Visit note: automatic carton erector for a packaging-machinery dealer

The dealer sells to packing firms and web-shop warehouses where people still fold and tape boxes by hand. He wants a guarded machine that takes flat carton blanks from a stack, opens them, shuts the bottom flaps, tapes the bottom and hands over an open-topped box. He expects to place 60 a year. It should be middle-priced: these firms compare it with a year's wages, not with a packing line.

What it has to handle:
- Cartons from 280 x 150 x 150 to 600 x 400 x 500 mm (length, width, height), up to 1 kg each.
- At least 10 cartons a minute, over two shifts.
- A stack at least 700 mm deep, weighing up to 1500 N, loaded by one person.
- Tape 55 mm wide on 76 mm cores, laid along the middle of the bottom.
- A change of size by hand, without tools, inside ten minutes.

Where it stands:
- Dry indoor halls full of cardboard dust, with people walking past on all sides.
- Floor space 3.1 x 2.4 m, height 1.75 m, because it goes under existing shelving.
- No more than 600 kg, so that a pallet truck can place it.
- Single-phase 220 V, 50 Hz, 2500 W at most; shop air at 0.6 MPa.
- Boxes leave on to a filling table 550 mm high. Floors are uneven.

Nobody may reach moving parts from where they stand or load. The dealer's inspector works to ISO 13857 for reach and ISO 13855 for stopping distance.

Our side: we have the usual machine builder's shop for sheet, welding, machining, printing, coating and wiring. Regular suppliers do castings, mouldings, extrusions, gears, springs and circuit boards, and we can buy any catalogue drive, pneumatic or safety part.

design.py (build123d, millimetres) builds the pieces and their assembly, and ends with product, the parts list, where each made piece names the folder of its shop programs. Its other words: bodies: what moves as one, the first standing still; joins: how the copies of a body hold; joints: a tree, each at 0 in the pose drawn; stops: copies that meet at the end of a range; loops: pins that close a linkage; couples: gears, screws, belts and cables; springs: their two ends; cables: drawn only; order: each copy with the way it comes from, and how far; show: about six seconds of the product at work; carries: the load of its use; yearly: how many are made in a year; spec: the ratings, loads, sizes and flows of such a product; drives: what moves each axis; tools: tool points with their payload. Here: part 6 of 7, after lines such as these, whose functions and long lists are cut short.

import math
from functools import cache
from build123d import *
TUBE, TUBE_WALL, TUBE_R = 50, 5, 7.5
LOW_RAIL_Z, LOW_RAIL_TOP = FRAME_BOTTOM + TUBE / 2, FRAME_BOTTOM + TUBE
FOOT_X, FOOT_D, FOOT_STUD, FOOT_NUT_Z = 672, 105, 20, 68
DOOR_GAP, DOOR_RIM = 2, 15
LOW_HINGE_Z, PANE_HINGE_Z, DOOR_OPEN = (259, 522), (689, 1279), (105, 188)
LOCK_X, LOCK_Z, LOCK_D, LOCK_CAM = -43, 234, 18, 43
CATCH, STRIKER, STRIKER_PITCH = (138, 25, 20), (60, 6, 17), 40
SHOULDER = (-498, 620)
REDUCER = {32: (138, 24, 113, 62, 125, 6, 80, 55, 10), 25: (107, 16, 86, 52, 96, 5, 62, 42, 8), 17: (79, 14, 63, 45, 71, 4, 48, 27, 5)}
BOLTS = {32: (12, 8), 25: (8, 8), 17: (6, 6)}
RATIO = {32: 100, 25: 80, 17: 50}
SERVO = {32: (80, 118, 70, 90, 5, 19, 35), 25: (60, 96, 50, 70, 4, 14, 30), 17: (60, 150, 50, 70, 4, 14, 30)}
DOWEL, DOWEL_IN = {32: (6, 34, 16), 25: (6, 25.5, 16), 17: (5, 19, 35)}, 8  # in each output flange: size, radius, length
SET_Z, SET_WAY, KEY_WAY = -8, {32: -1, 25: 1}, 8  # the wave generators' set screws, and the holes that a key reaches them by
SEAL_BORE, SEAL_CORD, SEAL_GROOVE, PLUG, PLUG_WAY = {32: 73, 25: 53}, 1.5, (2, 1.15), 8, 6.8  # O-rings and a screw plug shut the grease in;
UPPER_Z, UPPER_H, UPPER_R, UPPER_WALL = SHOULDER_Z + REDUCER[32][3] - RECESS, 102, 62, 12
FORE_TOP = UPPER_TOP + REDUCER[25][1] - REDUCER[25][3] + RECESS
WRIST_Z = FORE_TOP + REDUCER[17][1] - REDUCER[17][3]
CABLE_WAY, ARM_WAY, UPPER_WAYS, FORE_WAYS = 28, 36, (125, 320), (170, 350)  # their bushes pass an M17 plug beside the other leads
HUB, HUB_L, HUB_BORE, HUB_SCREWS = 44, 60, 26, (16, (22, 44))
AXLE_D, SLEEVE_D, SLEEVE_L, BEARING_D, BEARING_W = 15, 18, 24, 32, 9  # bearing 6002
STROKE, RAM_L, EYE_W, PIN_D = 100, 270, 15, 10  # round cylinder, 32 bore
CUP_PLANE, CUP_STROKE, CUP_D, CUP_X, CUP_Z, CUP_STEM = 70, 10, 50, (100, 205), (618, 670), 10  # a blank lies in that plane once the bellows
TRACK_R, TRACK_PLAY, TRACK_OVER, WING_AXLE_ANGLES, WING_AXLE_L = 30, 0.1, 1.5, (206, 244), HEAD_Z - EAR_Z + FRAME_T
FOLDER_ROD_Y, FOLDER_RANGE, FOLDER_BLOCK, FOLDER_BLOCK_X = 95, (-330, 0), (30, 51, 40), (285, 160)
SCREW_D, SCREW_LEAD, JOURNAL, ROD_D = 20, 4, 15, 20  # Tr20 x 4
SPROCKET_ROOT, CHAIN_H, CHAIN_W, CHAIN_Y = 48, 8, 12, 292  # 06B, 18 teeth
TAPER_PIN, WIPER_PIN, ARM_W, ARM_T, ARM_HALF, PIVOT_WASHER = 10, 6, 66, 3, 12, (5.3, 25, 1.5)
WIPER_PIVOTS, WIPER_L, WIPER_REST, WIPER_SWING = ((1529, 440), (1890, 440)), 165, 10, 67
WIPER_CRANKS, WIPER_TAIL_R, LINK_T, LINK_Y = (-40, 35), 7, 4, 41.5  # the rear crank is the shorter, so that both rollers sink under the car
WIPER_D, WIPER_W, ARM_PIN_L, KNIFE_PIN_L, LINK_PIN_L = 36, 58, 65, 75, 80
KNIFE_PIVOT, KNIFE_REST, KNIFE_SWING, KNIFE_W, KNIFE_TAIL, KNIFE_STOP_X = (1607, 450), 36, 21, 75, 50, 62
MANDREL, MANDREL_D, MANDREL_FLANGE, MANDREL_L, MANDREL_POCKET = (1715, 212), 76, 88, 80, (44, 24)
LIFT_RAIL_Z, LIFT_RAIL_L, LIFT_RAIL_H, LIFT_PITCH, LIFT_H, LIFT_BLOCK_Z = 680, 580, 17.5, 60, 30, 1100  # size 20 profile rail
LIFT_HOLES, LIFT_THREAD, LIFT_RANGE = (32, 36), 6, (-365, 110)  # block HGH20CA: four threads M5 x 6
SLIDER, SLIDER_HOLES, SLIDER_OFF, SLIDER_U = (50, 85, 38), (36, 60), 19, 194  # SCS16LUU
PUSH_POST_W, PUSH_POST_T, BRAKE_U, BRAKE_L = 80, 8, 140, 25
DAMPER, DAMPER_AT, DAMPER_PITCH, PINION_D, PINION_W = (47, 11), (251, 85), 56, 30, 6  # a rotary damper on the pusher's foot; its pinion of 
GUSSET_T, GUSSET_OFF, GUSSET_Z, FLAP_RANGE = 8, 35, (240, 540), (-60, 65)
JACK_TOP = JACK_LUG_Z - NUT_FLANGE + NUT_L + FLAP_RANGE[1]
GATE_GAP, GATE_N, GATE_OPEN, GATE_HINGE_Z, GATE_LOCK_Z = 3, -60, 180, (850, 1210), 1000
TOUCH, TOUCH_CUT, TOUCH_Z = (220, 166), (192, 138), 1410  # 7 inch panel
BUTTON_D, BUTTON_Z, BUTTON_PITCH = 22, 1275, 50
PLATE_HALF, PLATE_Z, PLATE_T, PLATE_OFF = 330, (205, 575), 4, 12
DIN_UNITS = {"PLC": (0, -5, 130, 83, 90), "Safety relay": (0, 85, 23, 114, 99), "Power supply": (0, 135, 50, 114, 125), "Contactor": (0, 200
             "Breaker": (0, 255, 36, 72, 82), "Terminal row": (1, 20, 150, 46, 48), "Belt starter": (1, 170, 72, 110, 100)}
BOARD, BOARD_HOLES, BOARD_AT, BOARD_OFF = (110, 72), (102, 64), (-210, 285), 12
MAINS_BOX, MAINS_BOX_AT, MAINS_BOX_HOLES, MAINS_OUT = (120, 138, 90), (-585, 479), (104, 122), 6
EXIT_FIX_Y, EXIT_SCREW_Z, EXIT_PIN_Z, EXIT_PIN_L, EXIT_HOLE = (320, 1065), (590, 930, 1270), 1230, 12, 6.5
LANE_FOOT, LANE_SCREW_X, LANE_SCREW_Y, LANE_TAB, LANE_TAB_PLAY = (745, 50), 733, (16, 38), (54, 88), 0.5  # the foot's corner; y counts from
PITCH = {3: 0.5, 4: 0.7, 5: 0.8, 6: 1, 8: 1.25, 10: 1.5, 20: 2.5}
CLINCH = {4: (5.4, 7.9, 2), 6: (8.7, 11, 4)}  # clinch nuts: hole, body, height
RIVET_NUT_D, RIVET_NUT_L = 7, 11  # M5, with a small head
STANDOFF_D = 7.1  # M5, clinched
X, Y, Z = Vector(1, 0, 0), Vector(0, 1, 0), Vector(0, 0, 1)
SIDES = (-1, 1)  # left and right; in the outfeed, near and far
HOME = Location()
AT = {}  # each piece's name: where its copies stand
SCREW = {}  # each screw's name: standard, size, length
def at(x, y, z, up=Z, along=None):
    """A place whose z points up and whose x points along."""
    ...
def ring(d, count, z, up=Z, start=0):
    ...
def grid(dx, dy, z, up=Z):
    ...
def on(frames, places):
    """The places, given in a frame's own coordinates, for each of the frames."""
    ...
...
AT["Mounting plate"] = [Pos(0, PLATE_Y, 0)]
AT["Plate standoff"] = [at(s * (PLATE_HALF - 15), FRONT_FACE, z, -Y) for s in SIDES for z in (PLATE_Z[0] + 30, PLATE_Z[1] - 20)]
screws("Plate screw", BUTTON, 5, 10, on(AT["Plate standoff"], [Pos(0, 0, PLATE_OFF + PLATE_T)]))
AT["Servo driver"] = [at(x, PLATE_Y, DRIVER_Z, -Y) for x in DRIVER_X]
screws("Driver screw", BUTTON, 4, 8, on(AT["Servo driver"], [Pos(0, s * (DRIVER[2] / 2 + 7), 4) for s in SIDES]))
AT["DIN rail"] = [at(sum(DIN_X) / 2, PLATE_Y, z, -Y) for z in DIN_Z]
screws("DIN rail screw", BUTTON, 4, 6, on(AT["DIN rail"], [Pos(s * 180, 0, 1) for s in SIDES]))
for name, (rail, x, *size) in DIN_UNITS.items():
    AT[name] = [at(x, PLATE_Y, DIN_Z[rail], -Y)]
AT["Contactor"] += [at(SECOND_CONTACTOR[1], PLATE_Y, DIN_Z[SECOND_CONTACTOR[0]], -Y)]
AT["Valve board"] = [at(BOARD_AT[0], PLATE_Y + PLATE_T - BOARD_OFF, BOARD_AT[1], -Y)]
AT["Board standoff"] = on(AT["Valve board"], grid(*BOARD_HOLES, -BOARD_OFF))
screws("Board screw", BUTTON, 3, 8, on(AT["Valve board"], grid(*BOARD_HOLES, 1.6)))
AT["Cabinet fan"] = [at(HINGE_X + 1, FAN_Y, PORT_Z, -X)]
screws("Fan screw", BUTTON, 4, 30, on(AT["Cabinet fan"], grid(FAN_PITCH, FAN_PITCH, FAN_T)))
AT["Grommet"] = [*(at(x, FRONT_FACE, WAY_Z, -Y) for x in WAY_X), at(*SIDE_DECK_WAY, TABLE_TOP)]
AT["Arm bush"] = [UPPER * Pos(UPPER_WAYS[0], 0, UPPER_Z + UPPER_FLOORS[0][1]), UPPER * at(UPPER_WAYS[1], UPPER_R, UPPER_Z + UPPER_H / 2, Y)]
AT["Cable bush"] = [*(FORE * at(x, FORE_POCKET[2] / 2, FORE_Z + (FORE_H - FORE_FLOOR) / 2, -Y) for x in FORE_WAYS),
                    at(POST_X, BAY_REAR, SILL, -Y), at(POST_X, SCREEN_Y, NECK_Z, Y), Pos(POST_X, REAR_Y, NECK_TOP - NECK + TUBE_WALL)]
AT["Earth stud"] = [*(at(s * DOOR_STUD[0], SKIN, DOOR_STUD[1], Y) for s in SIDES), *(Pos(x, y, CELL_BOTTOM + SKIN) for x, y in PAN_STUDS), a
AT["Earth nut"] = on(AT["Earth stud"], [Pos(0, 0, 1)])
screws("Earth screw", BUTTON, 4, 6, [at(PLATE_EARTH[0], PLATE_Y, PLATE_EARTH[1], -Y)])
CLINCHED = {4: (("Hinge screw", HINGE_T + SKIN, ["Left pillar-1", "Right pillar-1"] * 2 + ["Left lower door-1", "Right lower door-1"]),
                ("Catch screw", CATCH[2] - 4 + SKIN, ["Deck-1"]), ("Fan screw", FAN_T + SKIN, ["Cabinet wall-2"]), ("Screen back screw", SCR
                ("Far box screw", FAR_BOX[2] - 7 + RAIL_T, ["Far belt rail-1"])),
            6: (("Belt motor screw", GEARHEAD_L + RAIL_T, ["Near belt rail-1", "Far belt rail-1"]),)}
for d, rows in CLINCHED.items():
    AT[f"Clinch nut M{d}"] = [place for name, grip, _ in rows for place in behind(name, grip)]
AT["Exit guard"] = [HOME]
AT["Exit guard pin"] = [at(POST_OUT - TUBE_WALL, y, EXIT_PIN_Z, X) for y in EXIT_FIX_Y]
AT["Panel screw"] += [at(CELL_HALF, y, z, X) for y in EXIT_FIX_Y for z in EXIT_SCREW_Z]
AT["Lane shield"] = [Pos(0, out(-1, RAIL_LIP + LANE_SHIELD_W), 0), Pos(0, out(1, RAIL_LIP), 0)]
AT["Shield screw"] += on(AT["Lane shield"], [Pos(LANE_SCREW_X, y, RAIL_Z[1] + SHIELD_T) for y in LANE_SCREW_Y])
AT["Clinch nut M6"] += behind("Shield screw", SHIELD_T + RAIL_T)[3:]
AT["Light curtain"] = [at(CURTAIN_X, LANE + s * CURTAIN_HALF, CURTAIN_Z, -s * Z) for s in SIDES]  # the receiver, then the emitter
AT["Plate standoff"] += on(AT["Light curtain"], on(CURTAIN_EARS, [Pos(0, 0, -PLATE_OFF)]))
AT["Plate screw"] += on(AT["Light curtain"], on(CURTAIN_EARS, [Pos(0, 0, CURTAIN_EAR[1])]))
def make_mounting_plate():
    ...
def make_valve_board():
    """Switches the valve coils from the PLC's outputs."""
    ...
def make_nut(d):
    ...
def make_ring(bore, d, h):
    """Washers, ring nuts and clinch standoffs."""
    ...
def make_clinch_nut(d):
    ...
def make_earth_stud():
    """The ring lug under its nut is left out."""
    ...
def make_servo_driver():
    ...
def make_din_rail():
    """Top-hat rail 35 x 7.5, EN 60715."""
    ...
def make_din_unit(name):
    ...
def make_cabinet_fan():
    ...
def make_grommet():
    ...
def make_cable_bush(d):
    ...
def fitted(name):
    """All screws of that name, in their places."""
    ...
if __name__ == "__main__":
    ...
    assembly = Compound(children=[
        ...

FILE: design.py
        AT["Mounting plate"][0] * make_mounting_plate(),  # Mounting plate-1
        *[place * make_ring(5, STANDOFF_D, PLATE_OFF) for place in AT["Plate standoff"]],  # Plate standoff
        *fitted("Plate screw"),  # Plate screw
        *[place * make_servo_driver() for place in AT["Servo driver"]],  # Servo driver
        *fitted("Driver screw"),  # Driver screw
        *[place * make_din_rail() for place in AT["DIN rail"]],  # DIN rail
        *fitted("DIN rail screw"),  # DIN rail screw
        AT["PLC"][0] * make_din_unit("PLC"),  # PLC-1
        AT["Safety relay"][0] * make_din_unit("Safety relay"),  # Safety relay-1
        AT["Power supply"][0] * make_din_unit("Power supply"),  # Power supply-1
        *[place * make_din_unit("Contactor") for place in AT["Contactor"]],  # Contactor
        AT["Breaker"][0] * make_din_unit("Breaker"),  # Breaker-1
        AT["Terminal row"][0] * make_din_unit("Terminal row"),  # Terminal row-1
        AT["Belt starter"][0] * make_din_unit("Belt starter"),  # Belt starter-1
        AT["Valve board"][0] * make_valve_board(),  # Valve board-1
        *[place * make_ring(3, 4.2, BOARD_OFF) for place in AT["Board standoff"]],  # Board standoff
        *fitted("Board screw"),  # Board screw
        AT["Cabinet fan"][0] * make_cabinet_fan(),  # Cabinet fan-1
        *fitted("Fan screw"),  # Fan screw
        *[place * make_grommet() for place in AT["Grommet"]],  # Grommet
        *[place * make_cable_bush(CABLE_WAY) for place in AT["Cable bush"]],  # Cable bush
        *[place * make_cable_bush(ARM_WAY) for place in AT["Arm bush"]],  # Arm bush
        *[place * make_earth_stud() for place in AT["Earth stud"]],  # Earth stud
        *[place * make_nut(5) for place in AT["Earth nut"]],  # Earth nut
        *fitted("Earth screw"),  # Earth screw
        *[place * make_clinch_nut(4) for place in AT["Clinch nut M4"]],  # Clinch nut M4
        *[place * make_clinch_nut(6) for place in AT["Clinch nut M6"]],  # Clinch nut M6
    ])


# ================================================================ the product
def c(name, *numbers):
    """The names of a piece's copies: those numbered, or all."""
    return [f"{name}-{k}" for k in numbers or range(1, len(AT[name]) + 1)]


def every(*names):
    return [copy for name in names for copy in c(name)]


def share(name, k, of=2):
    """The k-th of so many equal shares of a piece's copies: 0 is the near side, 1 the far one."""
    count = len(AT[name]) // of
    return c(name)[k * count:(k + 1) * count]


def place_of(copy):
    name, _, number = copy.rpartition("-")
    return AT[name][int(number) - 1]


def put(copies, direction, travel):
    return [{"put": copies, "from": list(direction), "travel": travel}]


def slid(copies, travel, axis=Z):
    """Each copy comes in along that axis of its own; those that come the same way share a step."""
    steps = {}
    for copy in copies:
        steps.setdefault(tuple(round(v, 6) + 0 for v in way(place_of(copy), axis)), []).append(copy)
    return [step for direction, group in steps.items() for step in put(group, direction, travel)]


def driven(*sets):
    """Screws, by name or as a list of copies, each driven along its axis."""
    sets = [c(s) if isinstance(s, str) else s for s in sets]
    return [step for copies in sets for step in slid(copies, SCREW[copies[0].rpartition("-")[0]][2] + 2)]


def led(copies, *moves):
    """A way in of several straight moves, from the place outward."""
    return [{"put": copies, "path": [list(move) for move in moves]}]


def unit(copies, travel, axis=Z):
    """The parts of one bought unit, together along the first one's axis."""
    return put(copies, way(place_of(copies[0]), axis), travel)


def aside(name, steps):
    return [{"group": name, "steps": steps}]


def thread(male, d, z0, z1, frame=HOME, pitch=None):
    return {"male": male, "d": d, "pitch": pitch or PITCH[d], "from": list(point(frame, z=z0)), "to": list(point(frame, z=z1))}


def made(name, material, finish):
    return {name: {"folder": name.lower().replace(" ", "_").replace("-", "_"), "material": material, "finish": finish}}


def bought(name, what, finish, grams, *threads, **more):
    return {name: {"bought": what, "finish": finish, "grams": grams, **({"threads": list(threads)} if threads else {}), **more}}


S235, DC01, C45, SHAFT, INOX = "mild steel S235", "steel DC01", "steel C45", "hardened shaft steel", "stainless steel 304"
ALU, ALU_SHEET, POM = "aluminium 6061-T6", "aluminium 5052-H32", "acetal (POM)"
WHITE, GREY, BLUE, BRIGHT_BLUE, DARK = "#e9e9eb paint", "#c4c5c9 paint", "#174a98 paint", "#2f74dc paint", "#3a3d42 paint"
TINT, ZINC, BLACKENED, BLACK, SILVER = "#0a6fe0 clear", "zinc steel", "blackened steel", "black plastic", "aluminium"
MADE = {
    (S235, WHITE): ["Rod rail", "Bed plate", "Left front post", "Right front post", "Left rear post", "Right rear post", "Stub post", "Long rail", "Cross rail", "Table rail", "Short rail", "Guard post", "Foot plate",
                    "Screen neck", "Screw bracket", "Near support plate", "Far support plate", "End plate", "Carrier", "Near tape box side", "Far tape box side", "Left magazine rail", "Middle magazine rail",
                    "Right magazine rail", "Lower magazine tube", "Upper magazine tube", "Magazine gusset", "Fixed guide", "Guide stay", "Threaded boss", "Jack arm", "Jack lug",
                    "Post plate", "Rail pad", "Side shield", "Front gate post", "Rear gate post", "Lane shield"],
    (DC01, WHITE): ["Post cap", "Rail cap", "Neck cap", "Left pillar", "Right pillar", "Cabinet pan", "Cabinet wall", "Deck", "Side deck", "Left panel", "Rear panel", "Left lower door", "Right lower door", "Door stop", "Door tab",
                    "Floor pan", "Rear skirt", "Exit guard"],
    (DC01, GREY): ["Screen box", "Screen back"],
    (S235, GREY): ["Moving guide", "Front guide lug", "Rear guide lug", "Pusher post", "Back plate"],
    (S235, BLUE): ["Idler yoke", "Rail end", "Near belt rail", "Far belt rail", "Near overhead arm", "Far overhead arm", "Cross bar"],
    (S235, BRIGHT_BLUE): ["Roll arm"],
    (S235, ZINC): ["Slide cheek", "Wear strip", "Shoulder plate", "Lock cam", "Swing lever", "Major lever", "Folder cheek", "Belt stay", "Nut bracket", "Bar riser", "Wiper link"],
    (S235, BLACKENED): ["Near taper plate", "Far taper plate"],
    ("galvanised steel DX51D", ZINC): ["Mounting plate"],
    ("acrylic", TINT): ["Blue door", "End guard"],
    ("PC", "clear"): ["Guard fork", "Rear guard", "Magazine guard", "Guard rib", "Magazine gate"],
    (ALU, SILVER): ["Wing knuckle", "Wing lever", "Folder slide", "Flap guide", "Flap plough", "Tension roller", "Elbow adapter", "Forearm", "Wrist bell", "Wrist spacer", "Ejector stem", "Tool head", "Swing hub", "Cheek tie", "Cylinder bracket", "Rail bracket",
                    "Drive pulley", "Idler pulley", "Roll guide", "Taper spacer", "Sleeve", "Nip filler"],
    (ALU, DARK): ["Upper arm", "Ejector bar", "Finger bar", "Bar clamp"],
    (ALU_SHEET, SILVER): ["Forearm cover", "Wing plate"],
    (ALU_SHEET, DARK): ["Upper arm cover", "Main cup frame", "Blank finger"],
    (INOX, "stainless steel"): ["Blade guard", "Rear paddle", "Front paddle", "Major paddle", "Tongue", "Wiper arm", "Knife arm", "Hold-down plate"],
    (C45, "steel"): ["Short sleeve", "Hub spacer", "Idler spacer", "Folder axle", "Idler axle", "Major shaft", "Pin spacer", "Pulley stub"],
    (SHAFT, "chrome"): ["Taper pin", "Clutch pin", "Folder rod", "Gap rod", "Width rod", "Pusher rod"],
    (POM, BLACK): ["Chain tensioner", "Tape mandrel"],
    (POM, "white plastic"): ["Knife ring", "Link ring", "Arm ring", "Guide roller", "Wiper bush", "Knife bush", "Keeper roller"],
    ("spring steel", "steel"): ["Guard spring", "Brake spring", "Wiper spring", "Knife spring"],
    ("stainless spring steel 301", "stainless steel"): ["Core spring"],
    ("FR4", "green plastic"): ["Valve board"],
}
PIECES = {}
for (material, finish), names in MADE.items():
    for name in names:
        PIECES |= made(name, material, finish)
PIECES["Core spring"]["flexible"] = True
for name, (standard, d, length) in SCREW.items():
    PIECES[name] = {"bought": f"{standard} M{d}x{length}"}
for name in ("Bush screw", "Shield screw"):
    PIECES[name]["bought"] += " with thread lock"
for name, what in {"Foot nut": "ISO4032 M20", "Blue door nut": "ISO4032 M4", "Gate nut": "ISO4032 M4", "Earth nut": "ISO4032 M5", "Mandrel nut": "ISO4032 M8", "Cup nut": "ISO4032 M10",
                   **{f"Clinch nut M{d}": f"CLINCH M{d}" for d in CLINCH}, "Spring seat": "ISO7089 M10",
                   **{f"{JOINT[size]} seal": f"ORING {bore}x{SEAL_CORD}" for size, bore in SEAL_BORE.items()},
                   "Tool dowel": f"ISO2338 {DOWEL[17][0]}x{DOWEL[17][2]}", "Knife pin": f"ISO2338 {WIPER_PIN}x{KNIFE_PIN_L}",
                   "Bearing outer ring": "BEARING 6002", "Bearing inner ring": "BEARING 6002", "Plate standoff": f"STANDOFF M5x{PLATE_OFF}",
                   "Board standoff": f"STANDOFF M3x{BOARD_OFF}", "Arm pin": f"ISO2338 {WIPER_PIN}x{ARM_PIN_L}", "Link pin": f"ISO2338 {WIPER_PIN}x{LINK_PIN_L}",
                   "Exit guard pin": f"ISO2338 {WIPER_PIN}x{EXIT_PIN_L}"}.items():
    PIECES[name] = {"bought": what}
SERVO_RATING = {32: ("750 W", 2.39, 7.16, 2300), 25: ("400 W", 1.27, 3.82, 1150), 17: ("200 W", 0.64, 1.91, 1500)}
REDUCER_RATING = {32: (178, 433, 3200), 25: (82, 178, 1500), 17: (21, 44, 680)}  # N m rated and peak, grams
for size, name in JOINT.items():
    power, torque, peak, grams = SERVO_RATING[size]
    servo = f"AC servo motor {power} 220 V {torque} N m 3000 rpm, {SERVO[size][0]} frame {SERVO[size][1]} long, 17-bit multi-turn absolute encoder with battery, "
    servo += "oil seal on the shaft" if size in SEAL_BORE else "holding brake 24 V 7 W 1.3 N m"
    gear, mass, length = f"strain wave reducer size {size} ratio {RATIO[size]} with cross-roller output bearing and seals" + ", input shaft type" * (size == 17), REDUCER_RATING[size][2], REDUCER[size][3]
    PIECES |= bought(f"{name} servo", servo, "#2a2c30 paint", 0.92 * grams) | bought(f"{name} rotor", servo, "steel", 0.07 * grams)
    hub = [thread(False, 4, SERVO[size][5] / 2, SERVO[size][5] / 2 + 7, at(0, 0, SET_Z, SET_WAY[size] * Y))] if size in SET_WAY else []
    PIECES |= bought(f"{name} reducer", gear, "steel", 0.55 * mass) | bought(f"{name} wave generator", gear, "steel", 0.12 * mass, *hub)
    PIECES |= bought(f"{name} flexspline", gear, "steel", 0.33 * mass, *(thread(False, REDUCER[size][8], 0, -16, f) for f in ring(REDUCER[size][7], BOLTS[size][1], length)))
HINGE, LOCK, RAM = "zinc butt hinge 50 x 44", "quarter-turn cam lock M18", "air cylinder 32 bore x 100 stroke with rear eye, rod end, cushions, two flow controls and two reed switches"
BLOCK, GEARED, PROFILE = "flange bearing unit KFL002, 15 bore", "three-phase induction gear motor 120 W 220 V 20:1, 70 rpm, 11 N m, with thermal cut-out", "profile rail HGR20 x 580 with block HGH20CA"
GAP_SET, WIDTH_SET, LIFT_SET = "lead screw Tr20x4 right and left hand with two bronze nuts, ends machined", "lead screw Tr20x4 x 762 with bronze nut, ends machined", "lead screw Tr20x4 x 592 with bronze nut, end machined"
JACK_SET = "lead screw Tr20x4 x 296 with bronze nut, ends machined"
MAG_PROFILE = "profile rail HGR20 x 390 with two blocks HGH20CA"
DAMPER_SET = "one-way rotary damper 0.6 N m at 50 rpm, with acetal pinion m1 x 30 and rack m1 x 880"
BLOCK_THREADS = [thread(False, 5, 0, -LIFT_THREAD, f) for f in on(at(0, LIFT_H, 0, Y), grid(*LIFT_HOLES, 0))]
SET_SCREW = lambda z: thread(False, 5, JOURNAL / 2, 16, at(0, 0, z, X))
PANEL_THREAD = thread(True, BUTTON_D, 0, -14, pitch=1.5)
for piece in (
        bought("Foot", "levelling foot M20 x 160, pad 105", "stainless steel", 1100, thread(True, FOOT_STUD, 57, 200)),
        bought("Guard post cap", "tube plug 25 x 25", "white plastic", 3), bought("Magazine plug", "tube plug 40 x 60", "white plastic", 11),
        bought("Rivet nut", "knurled rivet nut M5, small head", ZINC, 2, thread(False, 5, 0, RIVET_NUT_L)),
        bought("Hinge leaf", HINGE, "#d8d8da paint", 24), bought("Door leaf", HINGE, "#d8d8da paint", 20),
        bought("Lock barrel", LOCK, BLACK, 25, thread(True, LOCK_D, 0, -17, pitch=1)), bought("Lock plug", LOCK, BLACK, 15, thread(False, 4, -DOOR_RIM - 4.4, -DOOR_RIM + 5.5)),
        bought("Lock nut", "ring nut M18 x 1", ZINC, 8, thread(False, LOCK_D, 0, 4, pitch=1)),
        bought("Door catch", "electromagnetic guard lock for two doors, 24 V 6 W, with magnetic catch and two-channel coded safety switch", BLACK, 260),
        bought("Door striker", "striker plate with coded tag for the guard lock", BLACK, 45, *(thread(False, 4, 0, STRIKER[1], at(s * STRIKER_PITCH / 2, 0, STRIKER[2] / 2, Y)) for s in SIDES)),
        bought("Gate lock", "electromagnetic guard lock for one door, 24 V 4 W, with magnetic catch and two-channel coded safety switch", BLACK, 150),
        bought("Gate post cap", "tube plug 40 x 40", "white plastic", 7),
        bought("Gate knob", "mushroom knob 32 with M4 insert", BLACK, 12, thread(False, 4, 0, 11)), bought("Guard washer", "large washer ISO 7093 5.3 x 15 x 1.2", ZINC, 1.5),
        bought("Damper case", DAMPER_SET, ZINC, 50), bought("Damper pinion", DAMPER_SET, "white plastic", 10), bought("Damper rack", DAMPER_SET, "white plastic", 170),
        bought("Striker screw", "one-way security screw M4 x 12, button head", BLACKENED, 2, thread(True, 4, 0, -12)),
        bought("Earth stud", "flanged earthing weld stud M5 x 10, copper plated", "copper", 3, thread(True, 5, 1, 10)), bought("Cable bush", "ribbed push-in cable bush 28", "black rubber", 3, material="rubber"),
        bought("Arm bush", "ribbed push-in cable bush 36", "black rubber", 4, material="rubber"), bought("Wrist coupling", "metal bellows coupling 32 x 42, 4.5 N m, clamp hubs 14 keyed and 10", SILVER, 60),
        bought("Output dowel", "diamond locating pin 6 x 16, hardened", "steel", 3),
        bought("Ejector", "vacuum ejector 24 V, -60 kPa, with filter and vacuum switch", DARK, 60, thread(True, 10, 0, -14)),
        bought("Suction cup", "bellows suction cup 50, nitrile, 10 stroke, on M10 stem", "black rubber", 45, thread(True, CUP_STEM, 0, -15)),
        bought("Tool valve", "solenoid valve 5/2 24 V 2.5 W on its manifold", DARK, 320),
        bought("Cylinder", RAM, SILVER, 410), bought("Piston rod", RAM, "chrome", 230),
        *(bought(name, "shoulder screw ISO 7379 10 x 16 M8", BLACKENED, 24, thread(True, 8, -16, -29)) for name in ("Anchor pin", "Rod pin")),
        bought("Wing axle", "shoulder screw ISO 7379 10 x 100 M8", BLACKENED, 76, thread(True, 8, -WING_AXLE_L, -WING_AXLE_L - 13)),
        bought("Mandrel pin", "shoulder screw ISO 7379 10 x 80 M8", ZINC, 63, thread(True, 8, -MANDREL_L, -MANDREL_L - 13)),
        bought("Brake washer", "friction washer 10.5 x 50 x 2, brake lining", "#4a4038 plastic", 7), bought("Pivot washer", "large washer 5.3 x 25 x 1.5", ZINC, 5),
        bought("Roller clutch", "drawn cup one-way roller clutch with bearings HFL1022", "steel", 8),
        bought("Axle washer", "heavy washer DIN 7349 8.4 x 21 x 3", ZINC, 7), bought("Slot sleeve", "steel spacer 8.2 x 12 x 6", ZINC, 3),
        bought("Gap screw", GAP_SET, "steel", 1750), bought("Gap nut", GAP_SET, "bronze", 190),
        bought("Width screw", WIDTH_SET, BLACKENED, 1500), bought("Width nut", WIDTH_SET, "bronze", 190),
        bought("Lift screw", LIFT_SET, "steel", 1200), bought("Lift nut", LIFT_SET, "bronze", 190),
        bought("Jack screw", JACK_SET, "steel", 535, thread(False, 8, 0, -20, Pos(0, 0, JACK_TOP - LOW_RAIL_TOP))), bought("Jack nut", JACK_SET, "bronze", 190),
        bought("Jack wheel", "aluminium handwheel 160 without handle, 15 bore", "#6d7280 paint", 430, SET_SCREW(6)),
        bought("Thrust bearing", "thrust ball bearing 51202, 15 x 32 x 12, as two halves", "steel", 23),
        bought("Jack collar", "clamp collar 20 x 32 x 14", BLACKENED, 52), bought("Jack washer", "large washer ISO 7093 8.4 x 24 x 2", ZINC, 6),
        bought("Linear bush", "double-length linear ball bearing with centre flange LMHC20LUU", "steel", 250),
        bought("Flange bearing", BLOCK, "#1b1b1d paint", 70), bought("Flange bearing ring", BLOCK, "steel", 35),
        bought("Stop collar", "clamp collar 20 x 36 x 14", BLACKENED, 75), bought("Pusher stop", "rubber buffer ring 15.5 x 32 x 16", "black rubber", 11, material="rubber"),
        bought("Park catch", "magnetic catch 90 N, 60 x 28 x 14", BLACK, 55), bought("Guard spacer", "nylon spacer 5.3 x 12 x 8", "white plastic", 1),
        bought("Sprocket", "sprocket 06B 18 teeth, 15 bore", "steel", 170, SET_SCREW(CHAIN_W + 6)), bought("Chain", "roller chain 06B, 116 links", BLACKENED, 450),
        bought("Handwheel", "handwheel 86 with revolving handle, 15 bore", BLACK, 160, SET_SCREW(6)),
        bought("Lift handwheel", "handwheel 160 with revolving handle, 15 bore", "#6d7280 paint", 520, SET_SCREW(6)),
        bought("Belt motor", GEARED, GREY, 4700), bought("Belt motor shaft", GEARED, "steel", 110),
        bought("Side belt", "rough-top belt 75 x 2690, laced", "#0d2410 rubber", 900, material="rubber"),
        bought("Sensor junction box", "sensor junction box M8, 4 ways, 24 V", "#a9aaad plastic", 70), bought("Motor junction box", "motor junction box with six terminals, 400 V", "#a7a9b8 plastic", 110),
        bought("Wiper roller", "rubber wipe-down roller 36 x 58 with bushes", "black rubber", 65), bought("Knife blade", "serrated tape knife 65, hardened", "steel", 20),
        bought("Lift rail", PROFILE, "steel", 1280), bought("Lift block", PROFILE, "steel", 300, *BLOCK_THREADS),
        bought("Magazine guide", MAG_PROFILE, "steel", 860), bought("Magazine block", MAG_PROFILE, "steel", 300, *BLOCK_THREADS),
        bought("Pusher slider", "linear ball bearing slider SCS16LUU", DARK, 380, *(thread(False, 5, 0, -12, f) for f in grid(*SLIDER_HOLES, SLIDER_OFF))),
        *(bought(name, "star knob screw M8 x 25 with nylon tip", BLACK, 22, thread(True, 8, 0, -BRAKE_L)) for name in ("Pusher brake", "Folder knob")),
        bought("Rod support", "shaft support SK20 with clamp screw", SILVER, 70), bought("Wing bush", "flanged plain bearing 10 x 12 x 10, bronze with graphite", "bronze", 4),
        bought("Carton sensor", "diffuse photoelectric sensor M18 24 V, range 400, on a flange", "#77767a plastic", 70), bought("Blank switch", "whisker limit switch 24 V", BLACK, 45),
        bought("Light curtain", "safety light curtain, emitter and receiver, type 4, resolution 14, field 720, 24 V 3.5 W each, 10 ms, two OSSD outputs, gating with partial muting", "#e0b000 paint", 520),
        bought("Touch screen", "touch screen 7 inch 24 V 10 W", BLACK, 650, *(thread(False, 4, 0, 7.5, f) for f in grid(TOUCH[0] - 14, TOUCH[1] - 14, 0))),
        bought("Stop button", "emergency stop button 22 mm, two NC contacts", "red plastic", 60, PANEL_THREAD), bought("Push button", "push button 22 mm 24 V", "green plastic", 35, PANEL_THREAD),
        bought("Isolator", "lockable main switch 230 V 20 A, 22 mm fixing", "#e0b000 plastic", 130, PANEL_THREAD), bought("Cable gland", "cable gland M22 x 1.5", BLACK, 15, PANEL_THREAD),
        bought("Ring nut", "ring nut M22 x 1.5", BLACK, 4, thread(False, BUTTON_D, 0, 6, pitch=1.5)),
        bought("Stop station", "emergency stop button in its enclosure, two NC contacts", "yellow plastic", 190),
        bought("Mains box", "rear enclosure for a panel switch, 120 x 138 x 90, IP54, with gasket and cable gland", "grey plastic", 230, *(thread(False, 4, 0, 14, f) for f in grid(*MAINS_BOX_HOLES, 0))),
        bought("Screen terminals", "terminal strip, 8 ways", "grey plastic", 30, *(thread(False, 3, 0, 8, f) for f in grid(14, 26, 0))),
        bought("Air regulator", "filter-regulator G3/8 1 MPa with gauge and dump valve 24 V", SILVER, 750),
        bought("Valve bank", "bank of four solenoid valves 5/2 24 V 2.5 W, two on regulator plates locked at 0.15 MPa, with a pressure take-off and sockets for eight reed switches", SILVER, 1350),
        bought("Servo driver", "servo driver 220 V 750 W, 17 A peak, safe torque off, brake output 24 V 1 A", "#303236 plastic", 1100),
        bought("DIN rail", "top-hat rail 35 x 7.5 x 380", ZINC, 130),
        bought("PLC", "PLC 24 V 8 W, 24 inputs, 16 outputs, servo bus, with rail clip", "#3b3e44 plastic", 550), bought("Safety relay", "safety relay 24 V, two channels, inputs for contacts and OSSDs, instant and delayed contacts, feedback loop, with rail clip", "yellow plastic", 190),
        bought("Power supply", "switching power supply 220 V to 24 V 5 A 120 W, with rail clip", SILVER, 600), bought("Contactor", "contactor 18 A, coil 24 V, mirror contact, with rail clip", "grey plastic", 380),
        bought("Breaker", "circuit breaker 2-pole 16 A, with rail clip", "white plastic", 230), bought("Terminal row", "row of 24 terminals with earth blocks, with rail clip", "grey plastic", 260),
        bought("Belt starter", "frequency inverter 0.4 kW, 220 V one phase to three, with braking ramp and overload trip, with rail clip", "grey plastic", 750),
        bought("Cabinet fan", "fan 120 x 25, 24 V 3 W", BLACK, 150), bought("Grommet", "rubber grommet 60", "black rubber", 15, material="rubber")):
    PIECES |= piece

# ---- what moves as one
BODIES = {"frame": []}
for k, name in enumerate(("left lower door", "right lower door", "left blue door", "right blue door")):
    BODIES[name] = share("Door leaf", k, 4) + (share("Hinge screw", 4 + k, 6) if k < 2 else share("Blue door", k - 2) + share("Blue door screw", k - 2) + share("Blue door nut", k - 2))
    BODIES[name] += c("Earth stud", k + 1) + c("Earth nut", k + 1) if k < 2 else share("Door striker", k - 2, 3) + share("Striker screw", k - 2, 3)
BODIES["left lower door"] += every("Left lower door", "Lock barrel", "Lock nut")
BODIES["right lower door"] += every("Right lower door", "Door tab")
BODIES["lock"] = every("Lock plug", "Lock cam", "Lock screw")
BODIES["upper arm"] = every("Shoulder flexspline", "Upper arm", "Upper arm screw", "Upper arm cover", "Upper cover screw", "Elbow reducer", "Elbow adapter", "Elbow reducer screw", "Elbow servo", "Elbow servo screw")
BODIES["upper arm"] += every("Arm bush", "Elbow seal") + c("Output dowel", 1) + c("Grease plug", 2)
BODIES["forearm"] = every("Elbow flexspline", "Forearm", "Forearm screw", "Forearm cover", "Forearm cover screw", "Wrist reducer", "Wrist bell", "Wrist reducer screw", "Wrist servo", "Wrist servo screw",
                          "Ejector bar", "Ejector stem", "Ejector", "Ejector bar screw") + c("Cable bush", 1, 2) + c("Output dowel", 2)
BODIES["tool"] = (every("Wrist flexspline", "Wrist spacer", "Tool head", "Tool screw", "Main cup frame", "Cup frame screw", "Tool valve", "Tool valve screw", "Wing axle", "Wing bush", "Tool dowel")
                  + c("Suction cup", 1, 2, 3, 4) + c("Cup nut", 1, 2, 3, 4) + c("Spacer screw", 1) + c("Arm ring", 5, 6) + c("Pin spacer", 1) + c("Anchor pin", 1))
for name, lock in zip(JOINT.values(), every("Wave set screw", "Wrist coupling")):
    BODIES[f"{name.lower()} rotor"] = [*every(f"{name} rotor", f"{name} wave generator"), lock]
SWUNG = ("wing", "rear minor folder", "front minor folder", "near major folder", "far major folder")
BODIES["wing"] = every("Wing plate", "Wing knuckle", "Wing lever", "Knuckle screw") + c("Suction cup", 5, 6) + c("Cup nut", 5, 6) + c("Rod pin", 1)
for k, (name, blade) in enumerate(zip(SWUNG[1:], ("Rear paddle", "Front paddle"))):
    BODIES[name] = c(blade) + c("Bearing outer ring", 2 * k + 1, 2 * k + 2) + c("Rod pin", k + 2) + [copy for n in ("Swing hub", "Swing lever", "Lever screw", "Paddle screw") for copy in share(n, k)]
BODIES["folder carriage"] = (every("Slide cheek", "Folder slide", "Folder slide screw", "Folder knob") + share("Cheek screw", 2, 3) + c("Cheek tie", 4) + c("Folder axle", 1) + c("Hub spacer", 1)
                             + c("Sleeve", 1, 2) + c("Bearing inner ring", 1, 2) + c("Pin spacer", 2) + c("Anchor pin", 2) + c("Spacer screw", 2))
for k, name in enumerate(SWUNG):
    BODIES[f"{name} cylinder"], BODIES[f"{name} rod"] = c("Cylinder", k + 1), c("Piston rod", k + 1)
NEAR_FAR = ("near", "far")
for k, name in enumerate(NEAR_FAR):
    sided = lambda *names: [copy for n in names for copy in share(n, k)]
    BODIES[f"{name} rail"] = (c(f"{name.title()} belt rail") + c("Sleeve", 5 + k) + c("Short sleeve", 1 + 2 * k, 2 + 2 * k) + c("Bearing inner ring", 5 + 2 * k, 6 + 2 * k, 13 + k) + c("Bearing outer ring", 9 + 2 * k, 10 + 2 * k)
                              + c("Pin spacer", 4 + k) + c("Anchor pin", 4 + k) + share("Linear bush", k, 3) + share("Bush screw", k, 3) + share("Nut screw", k, 3)
                              + sided("Carrier", "Gap nut", "Cylinder bracket", "Rail bracket", "Bracket screw", "Rail screw", "Belt motor", "Belt motor screw", "Idler axle", "Idler screw",
                                      "Side belt", "Belt stay", "Belt stay screw", "Wear strip", "Wear strip screw", "Pulley stub", "Stub screw", "Long spacer screw",
                                      "Idler spacer", "Idler yoke", "Nip filler", "Filler screw", "Slot sleeve", "Rail end", "Take-up screw", "Flap guide", "Flap plough", "Plough screw", "Lane shield")
                              + c("Shield screw", 4 + 2 * k, 5 + 2 * k))
    BODIES[f"{name} drive pulley"] = sided("Belt motor shaft", "Drive pulley", "Pulley set screw") + c("Bearing outer ring", 13 + k)
    BODIES[f"{name} idler"] = sided("Idler pulley") + c("Bearing outer ring", 5 + 2 * k, 6 + 2 * k)
    BODIES[f"{name} major folder"] = (sided("Major shaft", "Major lever", "Major lever screw", "Major paddle", "Major paddle screw", "Axle washer") + c("Short sleeve", 5 + k) + c("Rod pin", 4 + k)
                                      + c("Bearing inner ring", 9 + 2 * k, 10 + 2 * k))
BODIES["far rail"] += every("Motor junction box", "Far box screw")
BODIES["first gap screw"] = c("Gap screw", 1) + c("Sprocket", 1) + c("Flange bearing ring", 1, 3) + c("Handwheel", 1) + c("Hub set screw", 1, 5)
BODIES["second gap screw"] = c("Gap screw", 2) + c("Sprocket", 2) + c("Flange bearing ring", 2, 4) + c("Hub set screw", 6)
BODIES["front wiper"] = c("Wiper arm", 1) + c("Arm pin", 1, 4) + c("Link pin", 1) + c("Wiper bush", 1)
BODIES["rear wiper"] = c("Wiper arm", 2) + c("Arm pin", 2, 3) + c("Link pin", 2) + c("Wiper bush", 2)
BODIES["knife"], BODIES["blade guard"] = every("Knife arm", "Knife blade", "Blade screw", "Knife pin", "Knife bush"), every("Blade guard", "Knife ring") + c("Link pin", 3)
BODIES["wiper link"], BODIES["tape roll"] = every("Wiper link", "Link ring"), every("Tape mandrel", "Core spring", "Core spring screw")
BODIES["guide roller"], BODIES["tension roller"] = c("Guide roller"), every("Tension roller", "Roller clutch")
BODIES["upper keeper"], BODIES["lower keeper"] = c("Keeper roller", 1), c("Keeper roller", 2)
for k, name in enumerate(("front", "rear")):
    BODIES[f"{name} wiper roller"] = c("Wiper roller", k + 1)
BODIES["lift screw"] = c("Lift screw") + c("Lift handwheel", 1) + c("Flange bearing ring", 5) + c("Stop collar", 7) + c("Hub set screw", 3)
BODIES["lift"] = c("Nut screw", 11, 12) + every("Lift block", "Lift block screw", "Riser screw", "Near overhead arm", "Far overhead arm", "Nut bracket", "Bar riser", "Cross bar", "Cross bar screw", "Floating screw", "Hold-down plate", "Hold-down screw",
                                                "Carton sensor", "Carton sensor screw", "Lift nut", "Finger bar", "Finger bar screw", "Bar clamp", "Clamp screw", "Blank finger", "Blank switch", "Finger screw")
BODIES["jack screw"] = every("Jack screw", "Jack wheel", "Jack collar", "Jack washer", "Jack end screw") + c("Flange bearing ring", 8) + c("Thrust bearing", 2) + c("Hub set screw", 4)
BODIES["magazine"] = (every("Left magazine rail", "Middle magazine rail", "Right magazine rail", "Lower magazine tube", "Upper magazine tube", "Magazine plug", "Magazine gusset", "Fixed guide", "Guide stay",
                            "Width rod", "Width rod screw", "Pusher rod", "Pusher rod screw", "Park catch", "Park catch screw", "Jack lug", "Jack nut",
                            "Magazine block", "Magazine bolt", "Magazine guard", "Guard spacer", "Gusset screw", "Side guard screw", "Guard rib", "Rib screw", "Guard washer",
                            "Front gate post", "Rear gate post", "Gate post cap", "Gate lock", "Gate lock screw", "Damper rack")
                      + c("Pusher stop", 1) + c("Hinge leaf", 9, 10) + c("Gate screw")[:4] + c("Damper screw")[2:]
                      + c("Flange bearing", 6, 7) + c("Flange bearing screw", 11, 12, 13, 14) + c("Stop collar", 5) + c("Nut screw", 13, 14))
BODIES["width screw"] = c("Width screw") + c("Flange bearing ring", 6, 7) + c("Handwheel", 2) + c("Hub set screw", 2) + c("Stop collar", 6)
BODIES["moving guide"] = every("Moving guide", "Front guide lug", "Rear guide lug", "Width nut") + c("Linear bush", 5, 6) + share("Bush screw", 2, 3) + c("Nut screw", 9, 10)
BODIES["pusher"], BODIES["damper"] = every("Pusher slider", "Slider screw", "Pusher post", "Back plate", "Pusher brake", "Damper case") + c("Damper screw", 1, 2), c("Damper pinion")
BODIES["magazine gate"] = every("Magazine gate", "Gate nut", "Gate knob", "Gate knob screw") + c("Door leaf", 9, 10) + c("Gate screw")[4:] + c("Door striker", 3) + c("Striker screw", 5, 6)
CLINCHES = []  # each clinch nut with its sheet, whose body it joins
for d, rows in CLINCHED.items():
    CLINCHES += zip(c(f"Clinch nut M{d}"), (sheet for name, _, sheets in rows for sheet in sheets for _ in range(len(AT[name]) // len(sheets))))
CLINCHES += zip(c("Clinch nut M6")[-4:], (f"{name.title()} belt rail-1" for name in NEAR_FAR for _ in LANE_SCREW_Y))
for copies in BODIES.values():
    copies += [nut for nut, sheet in CLINCHES if sheet in copies]


# ---- joints
def joint(name, kind, parent, child, frame, span=None, axis=Z, **more):
    return {"name": name, "type": kind, "on": parent, "moves": child, "at": list(frame.position), "axis": list(way(frame, axis)), **({"range": list(span)} if span else {}), **more}


def turns(span):
    return [360 * mm / SCREW_LEAD for mm in span]


# The arm's ranges are what cartons from 280 x 150 to 600 x 400 need; the controller moves its axes together, and keeps the tool off the sill.
JOINTS = [
    joint("shoulder", "hinge", "frame", "upper arm", Pos(*SHOULDER, UPPER_Z), (-32, 60)),
    joint("elbow", "hinge", "upper arm", "forearm", FORE * Pos(0, 0, FORE_TOP), (-60, 48)),
    joint("wrist", "hinge", "forearm", "tool", TOOL * Pos(0, 0, WRIST_Z), (-90, 30), after={"shoulder": 10, "elbow": 25}),
    *(joint(f"{name.lower()} rotor", "hinge", parent, f"{name.lower()} rotor", Pos(AT[f"{name} rotor"][0].position)) for name, parent in zip(JOINT.values(), ("frame", "upper arm", "forearm"))),
    joint("carton length", "slide", "frame", "folder carriage", AT["Folder slide"][2], FOLDER_RANGE, X, holds_by=["Folder knob-1", "Folder rod-1"]),
    *(joint(name, "hinge", parent, name, frame * Pos(0, 0, -HUB_L / 2), (0, 90), -Z) for name, parent, frame in zip(SWUNG, ("tool", "folder carriage", "frame"), (WING, *SWING))),
    joint("belt gap crank", "hinge", "frame", "first gap screw", AT["Gap screw"][0], turns((-GAP_OUT, GAP_IN)), holds_by=["Gap screw-1", "Gap nut-1"]),
    joint("second gap screw", "hinge", "frame", "second gap screw", AT["Gap screw"][1]),
    joint("flap crank", "hinge", "frame", "jack screw", AT["Jack screw"][0], turns(FLAP_RANGE), -Z, holds_by=["Jack screw-1", "Jack nut-1"]),
    joint("flap depth", "slide", "frame", "magazine", AT["Magazine block"][3], FLAP_RANGE),
    joint("width crank", "hinge", "magazine", "width screw", AT["Width screw"][0], turns(WIDTH_RANGE), holds_by=["Width screw-1", "Width nut-1"]),
    joint("blank width", "slide", "magazine", "moving guide", AT["Linear bush"][5], WIDTH_RANGE),
    joint("height crank", "hinge", "frame", "lift screw", AT["Lift screw"][0], turns(LIFT_RANGE), holds_by=["Lift screw-1", "Lift nut-1"]),
    joint("blank height", "slide", "frame", "lift", AT["Lift block"][0], LIFT_RANGE),
    joint("magazine feed", "slide", "magazine", "pusher", AT["Pusher slider"][0], PUSH_RANGE, Y, holds_by=["Pusher brake-1", "Pusher rod-1"]),  # braked for loading; at work it leans on the stack
    joint("damper", "hinge", "pusher", "damper", AT["Damper pinion"][0]),
    joint("magazine gate", "hinge", "magazine", "magazine gate", GATE_HINGES[0], (0, GATE_OPEN), holds_by="hand"),
    joint("front wiper", "hinge", "frame", "front wiper", WIPER[0], (0, WIPER_SWING), holds_by="load"),
    joint("rear wiper", "hinge", "frame", "rear wiper", WIPER[1]),
    joint("wiper link", "hinge", "front wiper", "wiper link", AT["Wiper link"][0]),
    joint("knife", "hinge", "frame", "knife", KNIFE, (0, KNIFE_SWING), holds_by="load"),
    joint("blade guard", "hinge", "knife", "blade guard", KNIFE, (0, KNIFE_SWING), holds_by="load"),
    joint("tape roll", "hinge", "frame", "tape roll", AT["Tape mandrel"][0], holds_by=["Brake washer-1", "Tape mandrel-1"]),
    *(joint(f"{name} wiper roller", "hinge", f"{name} wiper", f"{name} wiper roller", frame) for name, frame in zip(("front", "rear"), AT["Wiper roller"])),
    *(joint(f"{name} keeper", "hinge", "front wiper", f"{name} keeper", frame) for name, frame in zip(("upper", "lower"), AT["Keeper roller"])),
    *(joint(name.lower(), "hinge", "frame", name.lower(), AT[name][0]) for name in ("Guide roller", "Tension roller")),
    joint("lock", "hinge", "left lower door", "lock", AT["Lock plug"][0], (-90, 0), holds_by="hand"),

    *(joint(name, "hinge", "frame", name, frame, (0, DOOR_OPEN["blue" in name]), holds_by="hand", **({"after": after} if after else {}))
      for name, frame, after in zip(("left lower door", "right lower door", "left blue door", "right blue door"), AT["Hinge leaf"][::2], ({"lock": -90}, {"lock": -90, "left lower door": 60}, None, None))),
]
for k, (name, s) in enumerate(zip(NEAR_FAR, SIDES)):
    JOINTS += [joint(f"{name} rail", "slide", "frame", f"{name} rail", AT["Linear bush"][2 * k], (-GAP_OUT, GAP_IN)),
               joint(f"{name} belt", "hinge", f"{name} rail", f"{name} drive pulley", AT["Drive pulley"][k], axis=s * Z),
               joint(f"{name} idler", "hinge", f"{name} rail", f"{name} idler", IDLER[k], axis=s * Z),
               joint(f"{name} major folder", "hinge", f"{name} rail", f"{name} major folder", AT["Major paddle"][k], (0, 90), X)]
for name, parent, frame in zip(SWUNG, ("tool", "folder carriage", "frame", "near rail", "far rail"), AT["Cylinder"]):
    JOINTS += [joint(f"{name} cylinder", "hinge", parent, f"{name} cylinder", frame), joint(f"{name} stroke", "slide", f"{name} cylinder", f"{name} rod", frame * Pos(RAM_L / 2, 0), (0, STROKE), X)]
LOOPS = [{"between": [f"{name} rod", name], "at": list(point(frame, RAM_L)), "axis": list(way(frame))} for name, frame in zip(SWUNG, AT["Cylinder"])]
LOOPS += [{"between": ["wiper link", "rear wiper"], "at": list(LINK_ENDS[1] + Y * (LINK_Y + LINK_T / 2)), "axis": list(Y)}]
COUPLES = [
    *({"follows": f"{name.lower()} rotor", "drive": name.lower(), "ratio": -RATIO[size], "between": [f"{name} wave generator-1", f"{name} flexspline-1"], "unit": True} for size, name in JOINT.items()),
    *({"follows": f"{name} idler", "drive": f"{name} belt", "between": [f"Idler pulley-{k}", f"Drive pulley-{k}"], "belt": f"Side belt-{k}"} for k, name in enumerate(NEAR_FAR, 1)),
    {"follows": "second gap screw", "drive": "belt gap crank", "between": ["Sprocket-2", "Sprocket-1"], "belt": "Chain-1"},
    {"follows": "damper", "drive": "magazine feed", "ratio": 360 / (math.pi * PINION_D), "between": ["Damper pinion-1", "Damper rack-1"], "unit": True},
    *({"follows": follows, "drive": drive, "ratio": SCREW_LEAD / 360, "between": pair, "unit": True} for follows, drive, pair in (
        ("near rail", "belt gap crank", ["Gap nut-1", "Gap screw-1"]), ("far rail", "belt gap crank", ["Gap nut-3", "Gap screw-1"]),
        ("blank width", "width crank", ["Width nut-1", "Width screw-1"]), ("blank height", "height crank", ["Lift nut-1", "Lift screw-1"]),
        ("flap depth", "flap crank", ["Jack nut-1", "Jack screw-1"])))]
STOPS = [{"joint": name, "at": value, "between": pair} for name, value, pair in (
    ("near rail", GAP_IN, ["Linear bush-1", "Stop collar-1"]), ("near rail", -GAP_OUT, ["Linear bush-1", "Stop collar-2"]),
    ("far rail", GAP_IN, ["Linear bush-3", "Stop collar-3"]), ("far rail", -GAP_OUT, ["Linear bush-3", "Stop collar-4"]),
    ("blank width", WIDTH_RANGE[0], ["Linear bush-5", "Stop collar-5"]), ("blank width", WIDTH_RANGE[1], ["Rear guide lug-1", "Stop collar-6"]),
    ("blank height", LIFT_RANGE[0], ["Nut bracket-1", "Stop collar-7"]), ("blank height", LIFT_RANGE[1], ["Lift nut-1", "Screw bracket-1"]),
    ("carton length", FOLDER_RANGE[0], ["Folder slide-2", "Stop collar-8"]), ("carton length", FOLDER_RANGE[1], ["Folder slide-1", "Stop collar-9"]),
    ("flap depth", FLAP_RANGE[0], ["Jack nut-1", "Jack collar-1"]), ("flap depth", FLAP_RANGE[1], ["Jack nut-1", "Jack washer-1"]),
    ("magazine feed", PUSH_RANGE[0], ["Pusher slider-2", "Pusher stop-1"]), ("magazine feed", PUSH_RANGE[1], ["Pusher slider-1", "Upper magazine tube-1"]),
    ("knife", 0, ["Knife arm-1", "Pusher stop-3"]), ("blade guard", 0, ["Blade guard-1", "Knife arm-1"]), ("front wiper", 0, ["Wiper arm-2", "Taper pin-5"]),
    ("left lower door", 0, ["Left lower door-1", "Door stop-1"]), ("right lower door", 0, ["Right lower door-1", "Door stop-1"]),
    ("left blue door", 0, ["Door striker-1", "Door catch-1"]), ("right blue door", 0, ["Door striker-2", "Door catch-1"]), ("magazine gate", 0, ["Door striker-3", "Gate lock-1"]),
    *((f"{name} stroke", end, [f"Piston rod-{k}", f"Cylinder-{k}"]) for k, name in enumerate(SWUNG, 1) for end in (0, STROKE)))]
# A cylinder of 32 bore gives 480 N at 0.6 MPa. The major folders work outside the cell, so theirs get 0.15 MPa: 120 N, and under 100 N at a paddle's edge.
# That is 2.5 N m where the paddle hangs plumb, 7 after 27 degrees and 9 as the flap shuts; they are rated at the least of these.
# Through the strain wave units a servo gives 0.7 of its torque times the ratio,
# up to the unit's own rating, at which the torque limit in each driver is set.
DRIVES = [
    *({"joint": name.lower(), "by": [f"{name} servo-1", f"{name} rotor-1"], "rated": min(round(0.7 * SERVO_RATING[size][1] * RATIO[size]), REDUCER_RATING[size][0]),
       "peak": min(round(0.7 * SERVO_RATING[size][2] * RATIO[size]), REDUCER_RATING[size][1]), "speed": 3000 * 6 / RATIO[size], "brake": size == 17} for size, name in JOINT.items()),
    *({"joint": name, "by": [f"Cylinder-{k}", f"Piston rod-{k}"], "rated": 20 if k < 4 else 2.5, "peak": 24 if k < 4 else 9, "speed": 180 if k == 1 else 300} for k, name in enumerate(SWUNG, 1)),
    *({"joint": f"{name} belt", "by": [f"Belt motor-{k}", f"Belt motor shaft-{k}"], "rated": 11, "peak": 15, "speed": 420} for k, name in enumerate(NEAR_FAR, 1))]


# ---- joins
def joined(how, first, *others):
    return [[first, other, how] for other in others]


BOSSED = {"Table rail-1": (1, 2), "Table rail-2": (3, 4), "Right front post-1": (5, 6, 7), "Right rear post-1": (8, 9, 10)}
JOINS = [
    # MIG fillet welds; sheet is stitched
    *joined("weld", "Long rail-1", "Left front post-1", "Right front post-1", *c("Rod rail"), "Cabinet pan-1", "Floor pan-1"),
    *joined("weld", "Long rail-2", "Left rear post-1", "Right rear post-1", *c("Rod rail"), "Stub post-1", "Floor pan-1", "Rear skirt-1", "Jack arm-1"),
    *joined("weld", "Long rail-3", "Left front post-1", "Right front post-1", "Table rail-2", "Deck-1", "Cabinet pan-1"), *joined("weld", "Cross rail-1", "Right front post-1", "Right rear post-1"),
    *joined("weld", "Cross rail-2", "Left front post-1", "Left rear post-1"), *joined("weld", "Table rail-1", "Left front post-1", "Left rear post-1"),
    *joined("weld", "Short rail-1", "Left rear post-1", "Stub post-1", "Table rail-2"), *joined("weld", "Side deck-1", "Table rail-1", "Table rail-2", "Short rail-1"),
    *joined("weld", "Post plate-1", "Left rear post-1", "Guard post-1"), *joined("weld", "Rail pad-1", "Stub post-1", "Long rail-2", "Short rail-1"), *joined("weld", "Rail pad-2", "Right rear post-1"),
    *([f"Foot plate-{k}", f"{post} post-1", "weld"] for k, post in enumerate(("Left front", "Left rear", "Right front", "Right rear"), 1)),
    *joined("weld", "Screen neck-1", "Right rear post-1", *c("Neck cap")), *joined("weld", "Right front post-1", "Screw bracket-1", "Right pillar-1"), *joined("weld", "Left front post-1", "Left pillar-1"),
    *joined("weld", "Cabinet pan-1", *c("Cabinet wall"), "Door stop-1"), *joined("weld", "Cabinet wall-1", "Deck-1", "Left pillar-1"), *joined("weld", "Cabinet wall-2", "Deck-1", "Right pillar-1"),
    *joined("weld", "Rear panel-1", "Left rear post-1", "Long rail-2"), *joined("weld", "Right lower door-1", "Door tab-1"),
    *(join for end in every("Lower magazine tube", "Upper magazine tube") for join in joined("weld", end, "Left magazine rail-1", "Middle magazine rail-1", "Right magazine rail-1")),
    *joined("weld", "Left magazine rail-1", "Magazine gusset-1"), *joined("weld", "Right magazine rail-1", "Magazine gusset-2", *c("Guide stay")), *joined("weld", "Fixed guide-1", *c("Guide stay")),
    *joined("weld", "Moving guide-1", "Front guide lug-1", "Rear guide lug-1"), *joined("weld", "Pusher post-1", "Back plate-1"), *joined("weld", "Near tape box side-1", "Far tape box side-1"),
    *joined("weld", "Bed plate-1", "Near tape box side-1", "Far tape box side-1"),
    ["Magazine gusset-2", "Front gate post-1", "weld"], ["Right magazine rail-1", "Rear gate post-1", "weld"],
    ["Near belt rail-1", "Rail end-1", "weld"], ["Far belt rail-1", "Rail end-2", "weld"],
    ["Post cap-1", "Left front post-1", "weld"], ["Post cap-2", "Right front post-1", "weld"], ["Post cap-3", "Short rail-1", "weld"], ["Post cap-4", "Jack arm-1", "weld"], ["Rail cap-1", "Table rail-2", "weld"],
    *joined("weld", "Lower magazine tube-1", "Jack lug-1"), *(join for tube_, numbers in BOSSED.items() for join in joined("weld", tube_, *c("Threaded boss", *numbers))),
    *([stud, sheet, "weld"] for stud, sheet in zip(c("Earth stud"), ("Left lower door-1", "Right lower door-1", *["Cabinet pan-1"] * 3, "Rear panel-1"))),
    # seats and clinch fasteners
    *joined("press", "Upper magazine tube-1", *c("Magazine plug")), ["Front gate post-1", "Gate post cap-1", "press"], ["Rear gate post-1", "Gate post cap-2", "press"],
    *joined("press", "Guard post-1", "Guard post cap-1", *c("Rivet nut", 1, 2, 3, 8, 9, 10)), *joined("press", "Rear panel-1", *c("Rivet nut", 4, 5)), *joined("press", "Cabinet pan-1", *c("Rivet nut", 6, 7)),  # rivet nuts are upset behind the wall
    *joined("press", "Cabinet pan-1", *c("Plate standoff")[:4]), *joined("press", "Exit guard-1", *c("Plate standoff")[4:]), *joined("press", "Mounting plate-1", *c("Board standoff")),
    ["Right front post-1", "Exit guard pin-1", "press"], ["Right rear post-1", "Exit guard pin-2", "press"],
    *([nut, sheet, "press"] for nut, sheet in CLINCHES),
    *([bush_, wall, "press"] for bush_, wall in zip(every("Arm bush", "Cable bush"), (*["Upper arm-1"] * 2, *["Forearm-1"] * 2, "Right rear post-1", "Screen back-1", "Screen neck-1"))),
    *joined("snap", "Cabinet pan-1", *c("Grommet", 1, 2)), *joined("snap", "Side deck-1", "Grommet-3"),
    *joined("clamp", "Wrist coupling-1", "Wrist rotor-1", "Wrist wave generator-1"),
    *([dowel, f"{name} flexspline-1", "press"] for dowel, name in zip(c("Output dowel"), JOINT.values())), *joined("press", "Tool dowel-1", "Wrist spacer-1"),
    *([ring_, holder, "press"] for ring_, holder in zip(c("Bearing outer ring"), [*(h for h in every("Swing hub", "Idler pulley") for _ in SIDES), "Cylinder bracket-1", "Rail bracket-1", "Cylinder bracket-2", "Rail bracket-2",
                                                                                *c("Drive pulley")])),
    *([f"Bearing inner ring-{9 + k}", f"Major shaft-{1 + k // 2}", "press"] for k in range(4)),  # a push fit up to the shaft's shoulders
    *([ring_, screw, "press"] for ring_, screw in zip(c("Flange bearing ring"), [*c("Gap screw") * 2, "Lift screw-1", *c("Width screw") * 2, "Jack screw-1"])),  # two set screws in each ring
    *joined("clamp", "Gap rod-1", *c("Stop collar", 1, 2, 3, 4)), *joined("clamp", "Width rod-1", "Stop collar-5"), *joined("clamp", "Width screw-1", "Stop collar-6"), *joined("clamp", "Lift screw-1", "Stop collar-7"),
    *joined("clamp", "Folder rod-1", *c("Stop collar", 8, 9), *c("Rod support", 1, 2)), *joined("clamp", "Folder rod-2", *c("Rod support", 3, 4)),
    ["Jack screw-1", "Jack collar-1", "clamp"], ["Pusher rod-2", "Pusher stop-1", "press"],
    *joined("press", "Wiper arm-1", "Arm pin-1", "Arm pin-4", "Link pin-1", "Wiper bush-1"), *joined("press", "Wiper arm-2", "Arm pin-2", "Arm pin-3", "Link pin-2", "Wiper bush-2"),
    *joined("press", "Knife arm-1", "Knife pin-1", "Knife bush-1"), *joined("press", "Blade guard-1", "Link pin-3", *c("Knife ring")), *joined("press", "Wiper link-1", *c("Link ring")),
    *joined("press", "Tension roller-1", *c("Roller clutch")),
    *joined("press", "Pusher stop-2", *c("Arm ring", 7, 8)), *joined("press", "Pusher stop-3", *c("Arm ring", 8, 9, 10)), *joined("press", "Pusher stop-4", *c("Arm ring", 10, 11)),
    *([f"{name}-1", f"DIN rail-{rail + 1}", "clamp"] for name, (rail, *_) in DIN_UNITS.items()), ["Contactor-2", "DIN rail-2", "clamp"],
]


# ---- order of assembly
def clinched(*sheets):
    return slid([nut for nut, sheet in CLINCHES if sheet.rpartition("-")[0] in sheets], 5)


def bearing(k, direction, travel=BEARING_W + 2):
    return put([f"Bearing outer ring-{k}", f"Bearing inner ring-{k}"], direction, travel)


def on_axle(hub, spacer, axle_, k, sleeves):
    """Two bearings into a hub with a spacer between them, the axle through them, a sleeve on each end."""
    up = way(place_of(hub))
    return (put([hub], up, 1) + bearing(2 * k, -up) + put([spacer], up, 90) + bearing(2 * k - 1, up) + put([axle_], up, 140)
            + put(sleeves[:1], up, SLEEVE_L + 2) + put(sleeves[1:], -up, SLEEVE_L + 2))


def swing_unit(k, blade):
    return (on_axle(f"Swing hub-{k}", f"Hub spacer-{k}", f"Folder axle-{k}", k, c("Sleeve", 2 * k - 1, 2 * k)) + slid(c("Swing lever", k), 30) + driven(share("Lever screw", k - 1))
            + slid(c(blade), 60, Y) + driven(share("Paddle screw", k - 1)) + cylinder(k + 1))


def cylinder(k):
    return put([f"Cylinder-{k}", f"Piston rod-{k}"], way(place_of(f"Pin spacer-{k}"), -Z), 60) + slid(c("Rod pin", k), 32)


def anchor(k, direction):
    return put(c("Pin spacer", k), direction, 40) + slid(c("Anchor pin", k), 32)


def gear_set(size):
    name = JOINT[size]
    return unit([f"{name} reducer-1", f"{name} flexspline-1", f"{name} wave generator-1"], 100, Z if size == 32 else -Z)


def seals(size):
    """The O-rings stick in their grooves with grease."""
    return slid(c(f"{JOINT[size]} seal", 1), 5) + slid(c(f"{JOINT[size]} seal", 2), 5, -Z)


def servo(size):
    name = JOINT[size]
    return unit([f"{name} servo-1", f"{name} rotor-1"], 60, -Z) + driven(f"{name} servo screw")


def flange_bearing(k):
    return unit([f"Flange bearing-{k}", f"Flange bearing ring-{k}"], 50) + driven(c("Flange bearing screw", 2 * k - 1, 2 * k))


def belt_unit(k):
    name, s, sided = NEAR_FAR[k], SIDES[k], lambda n: share(n, k)
    return (aside(f"{name} idler", on_axle(*sided("Idler pulley"), *sided("Idler spacer"), *sided("Idler axle"), 3 + k, c("Short sleeve", 1 + 2 * k, 2 + 2 * k)) + put(sided("Idler yoke"), X, 120)
                  + put(sided("Nip filler"), -X, 50) + driven(sided("Filler screw")))
            + aside(f"{name} folder", put(sided("Major shaft"), Z, 1) + put(sided("Major paddle"), -s * Y, 40) + driven(sided("Major paddle screw"))
                    + bearing(9 + 2 * k, -X, 50) + bearing(10 + 2 * k, X) + put(sided("Cylinder bracket"), -X, 50) + put(sided("Rail bracket"), X, 30)
                    + put(c("Short sleeve", 5 + k), -X, 40) + put(sided("Major lever"), -X, 10) + put(sided("Axle washer"), -X, 10) + driven(sided("Major lever screw")) + cylinder(4 + k) + anchor(4 + k, -Z) + driven(sided("Long spacer screw")))
            + aside(f"{name} channel", put(c(f"{name.title()} belt rail"), Z, 1) + put(sided("Rail end"), X, 10) + clinched(f"{name.title()} belt rail") + put(sided("Belt stay"), -s * Y, 40) + driven(sided("Belt stay screw")))
            + aside(f"{name} pulley", put(sided("Drive pulley"), Z, 1) + bearing(13 + k, Z) + put(sided("Pulley stub"), Z, 12) + put(c("Sleeve", 5 + k), Z, SLEEVE_L + 2))
            + aside(f"{name} carrier", put(sided("Carrier"), Z, 1) + slid(share("Linear bush", k, 3), 40) + slid(share("Bush screw", k, 3), 45) + put([f"@{name} folder"], -s * Y, 40) + driven(sided("Bracket screw"))
                    + put([f"@{name} channel"], Z, 40) + driven(sided("Rail screw"))
                    + put(sided("Wear strip"), -s * Y, 20) + driven(sided("Wear strip screw")) + put([f"@{name} pulley"], -s * Y, 120)
                    + unit(sided("Belt motor") + sided("Belt motor shaft"), 60, -Z) + driven(sided("Belt motor screw"), sided("Pulley set screw"), sided("Stub screw"))
                    + put(sided("Flap guide") + sided("Flap plough"), -s * Y, 20) + driven(sided("Plough screw"))
                    + put([f"@{name} idler"], -s * Y, 120) + put(sided("Slot sleeve"), Z, 10) + driven(sided("Idler screw"), sided("Take-up screw")) + [{"put": sided("Side belt"), "in_place": "wound"}]))  # fed round and laced


COVERED = c("Lift rail screw", 7, 8, 17, 18) + c("Magazine guide screw", 2, 5, 8, 11)
# Set screws, shoulder screws and all screws of the arm, folders, belts, tape head, exit guard and light curtain go in with thread-locking compound, the grease plugs with thread sealant.
# The chain is fed round its sprockets and closed by a joining link
ORDER = [
    # the frame is welded, then coated
    *put(c("Long rail", 1), Z, 1), *put(c("Rod rail"), Y, 60), *put(c("Long rail", 2), Y, 60), *put(every("Left front post", "Left rear post"), -X, 60), *put(every("Right front post", "Right rear post"), X, 60),
    *put(c("Cross rail") + c("Stub post"), Z, 1200), *put(c("Long rail", 3) + c("Short rail"), Z, 800), *put(c("Jack arm"), Y, 20), *slid(c("Post cap"), 20), *put(c("Table rail"), Z, 800), *put(c("Rail cap"), -Z, 30),
    *slid(c("Threaded boss"), TUBE + 2, -Z), *put(every("Foot plate", "Floor pan"), -Z, 20),
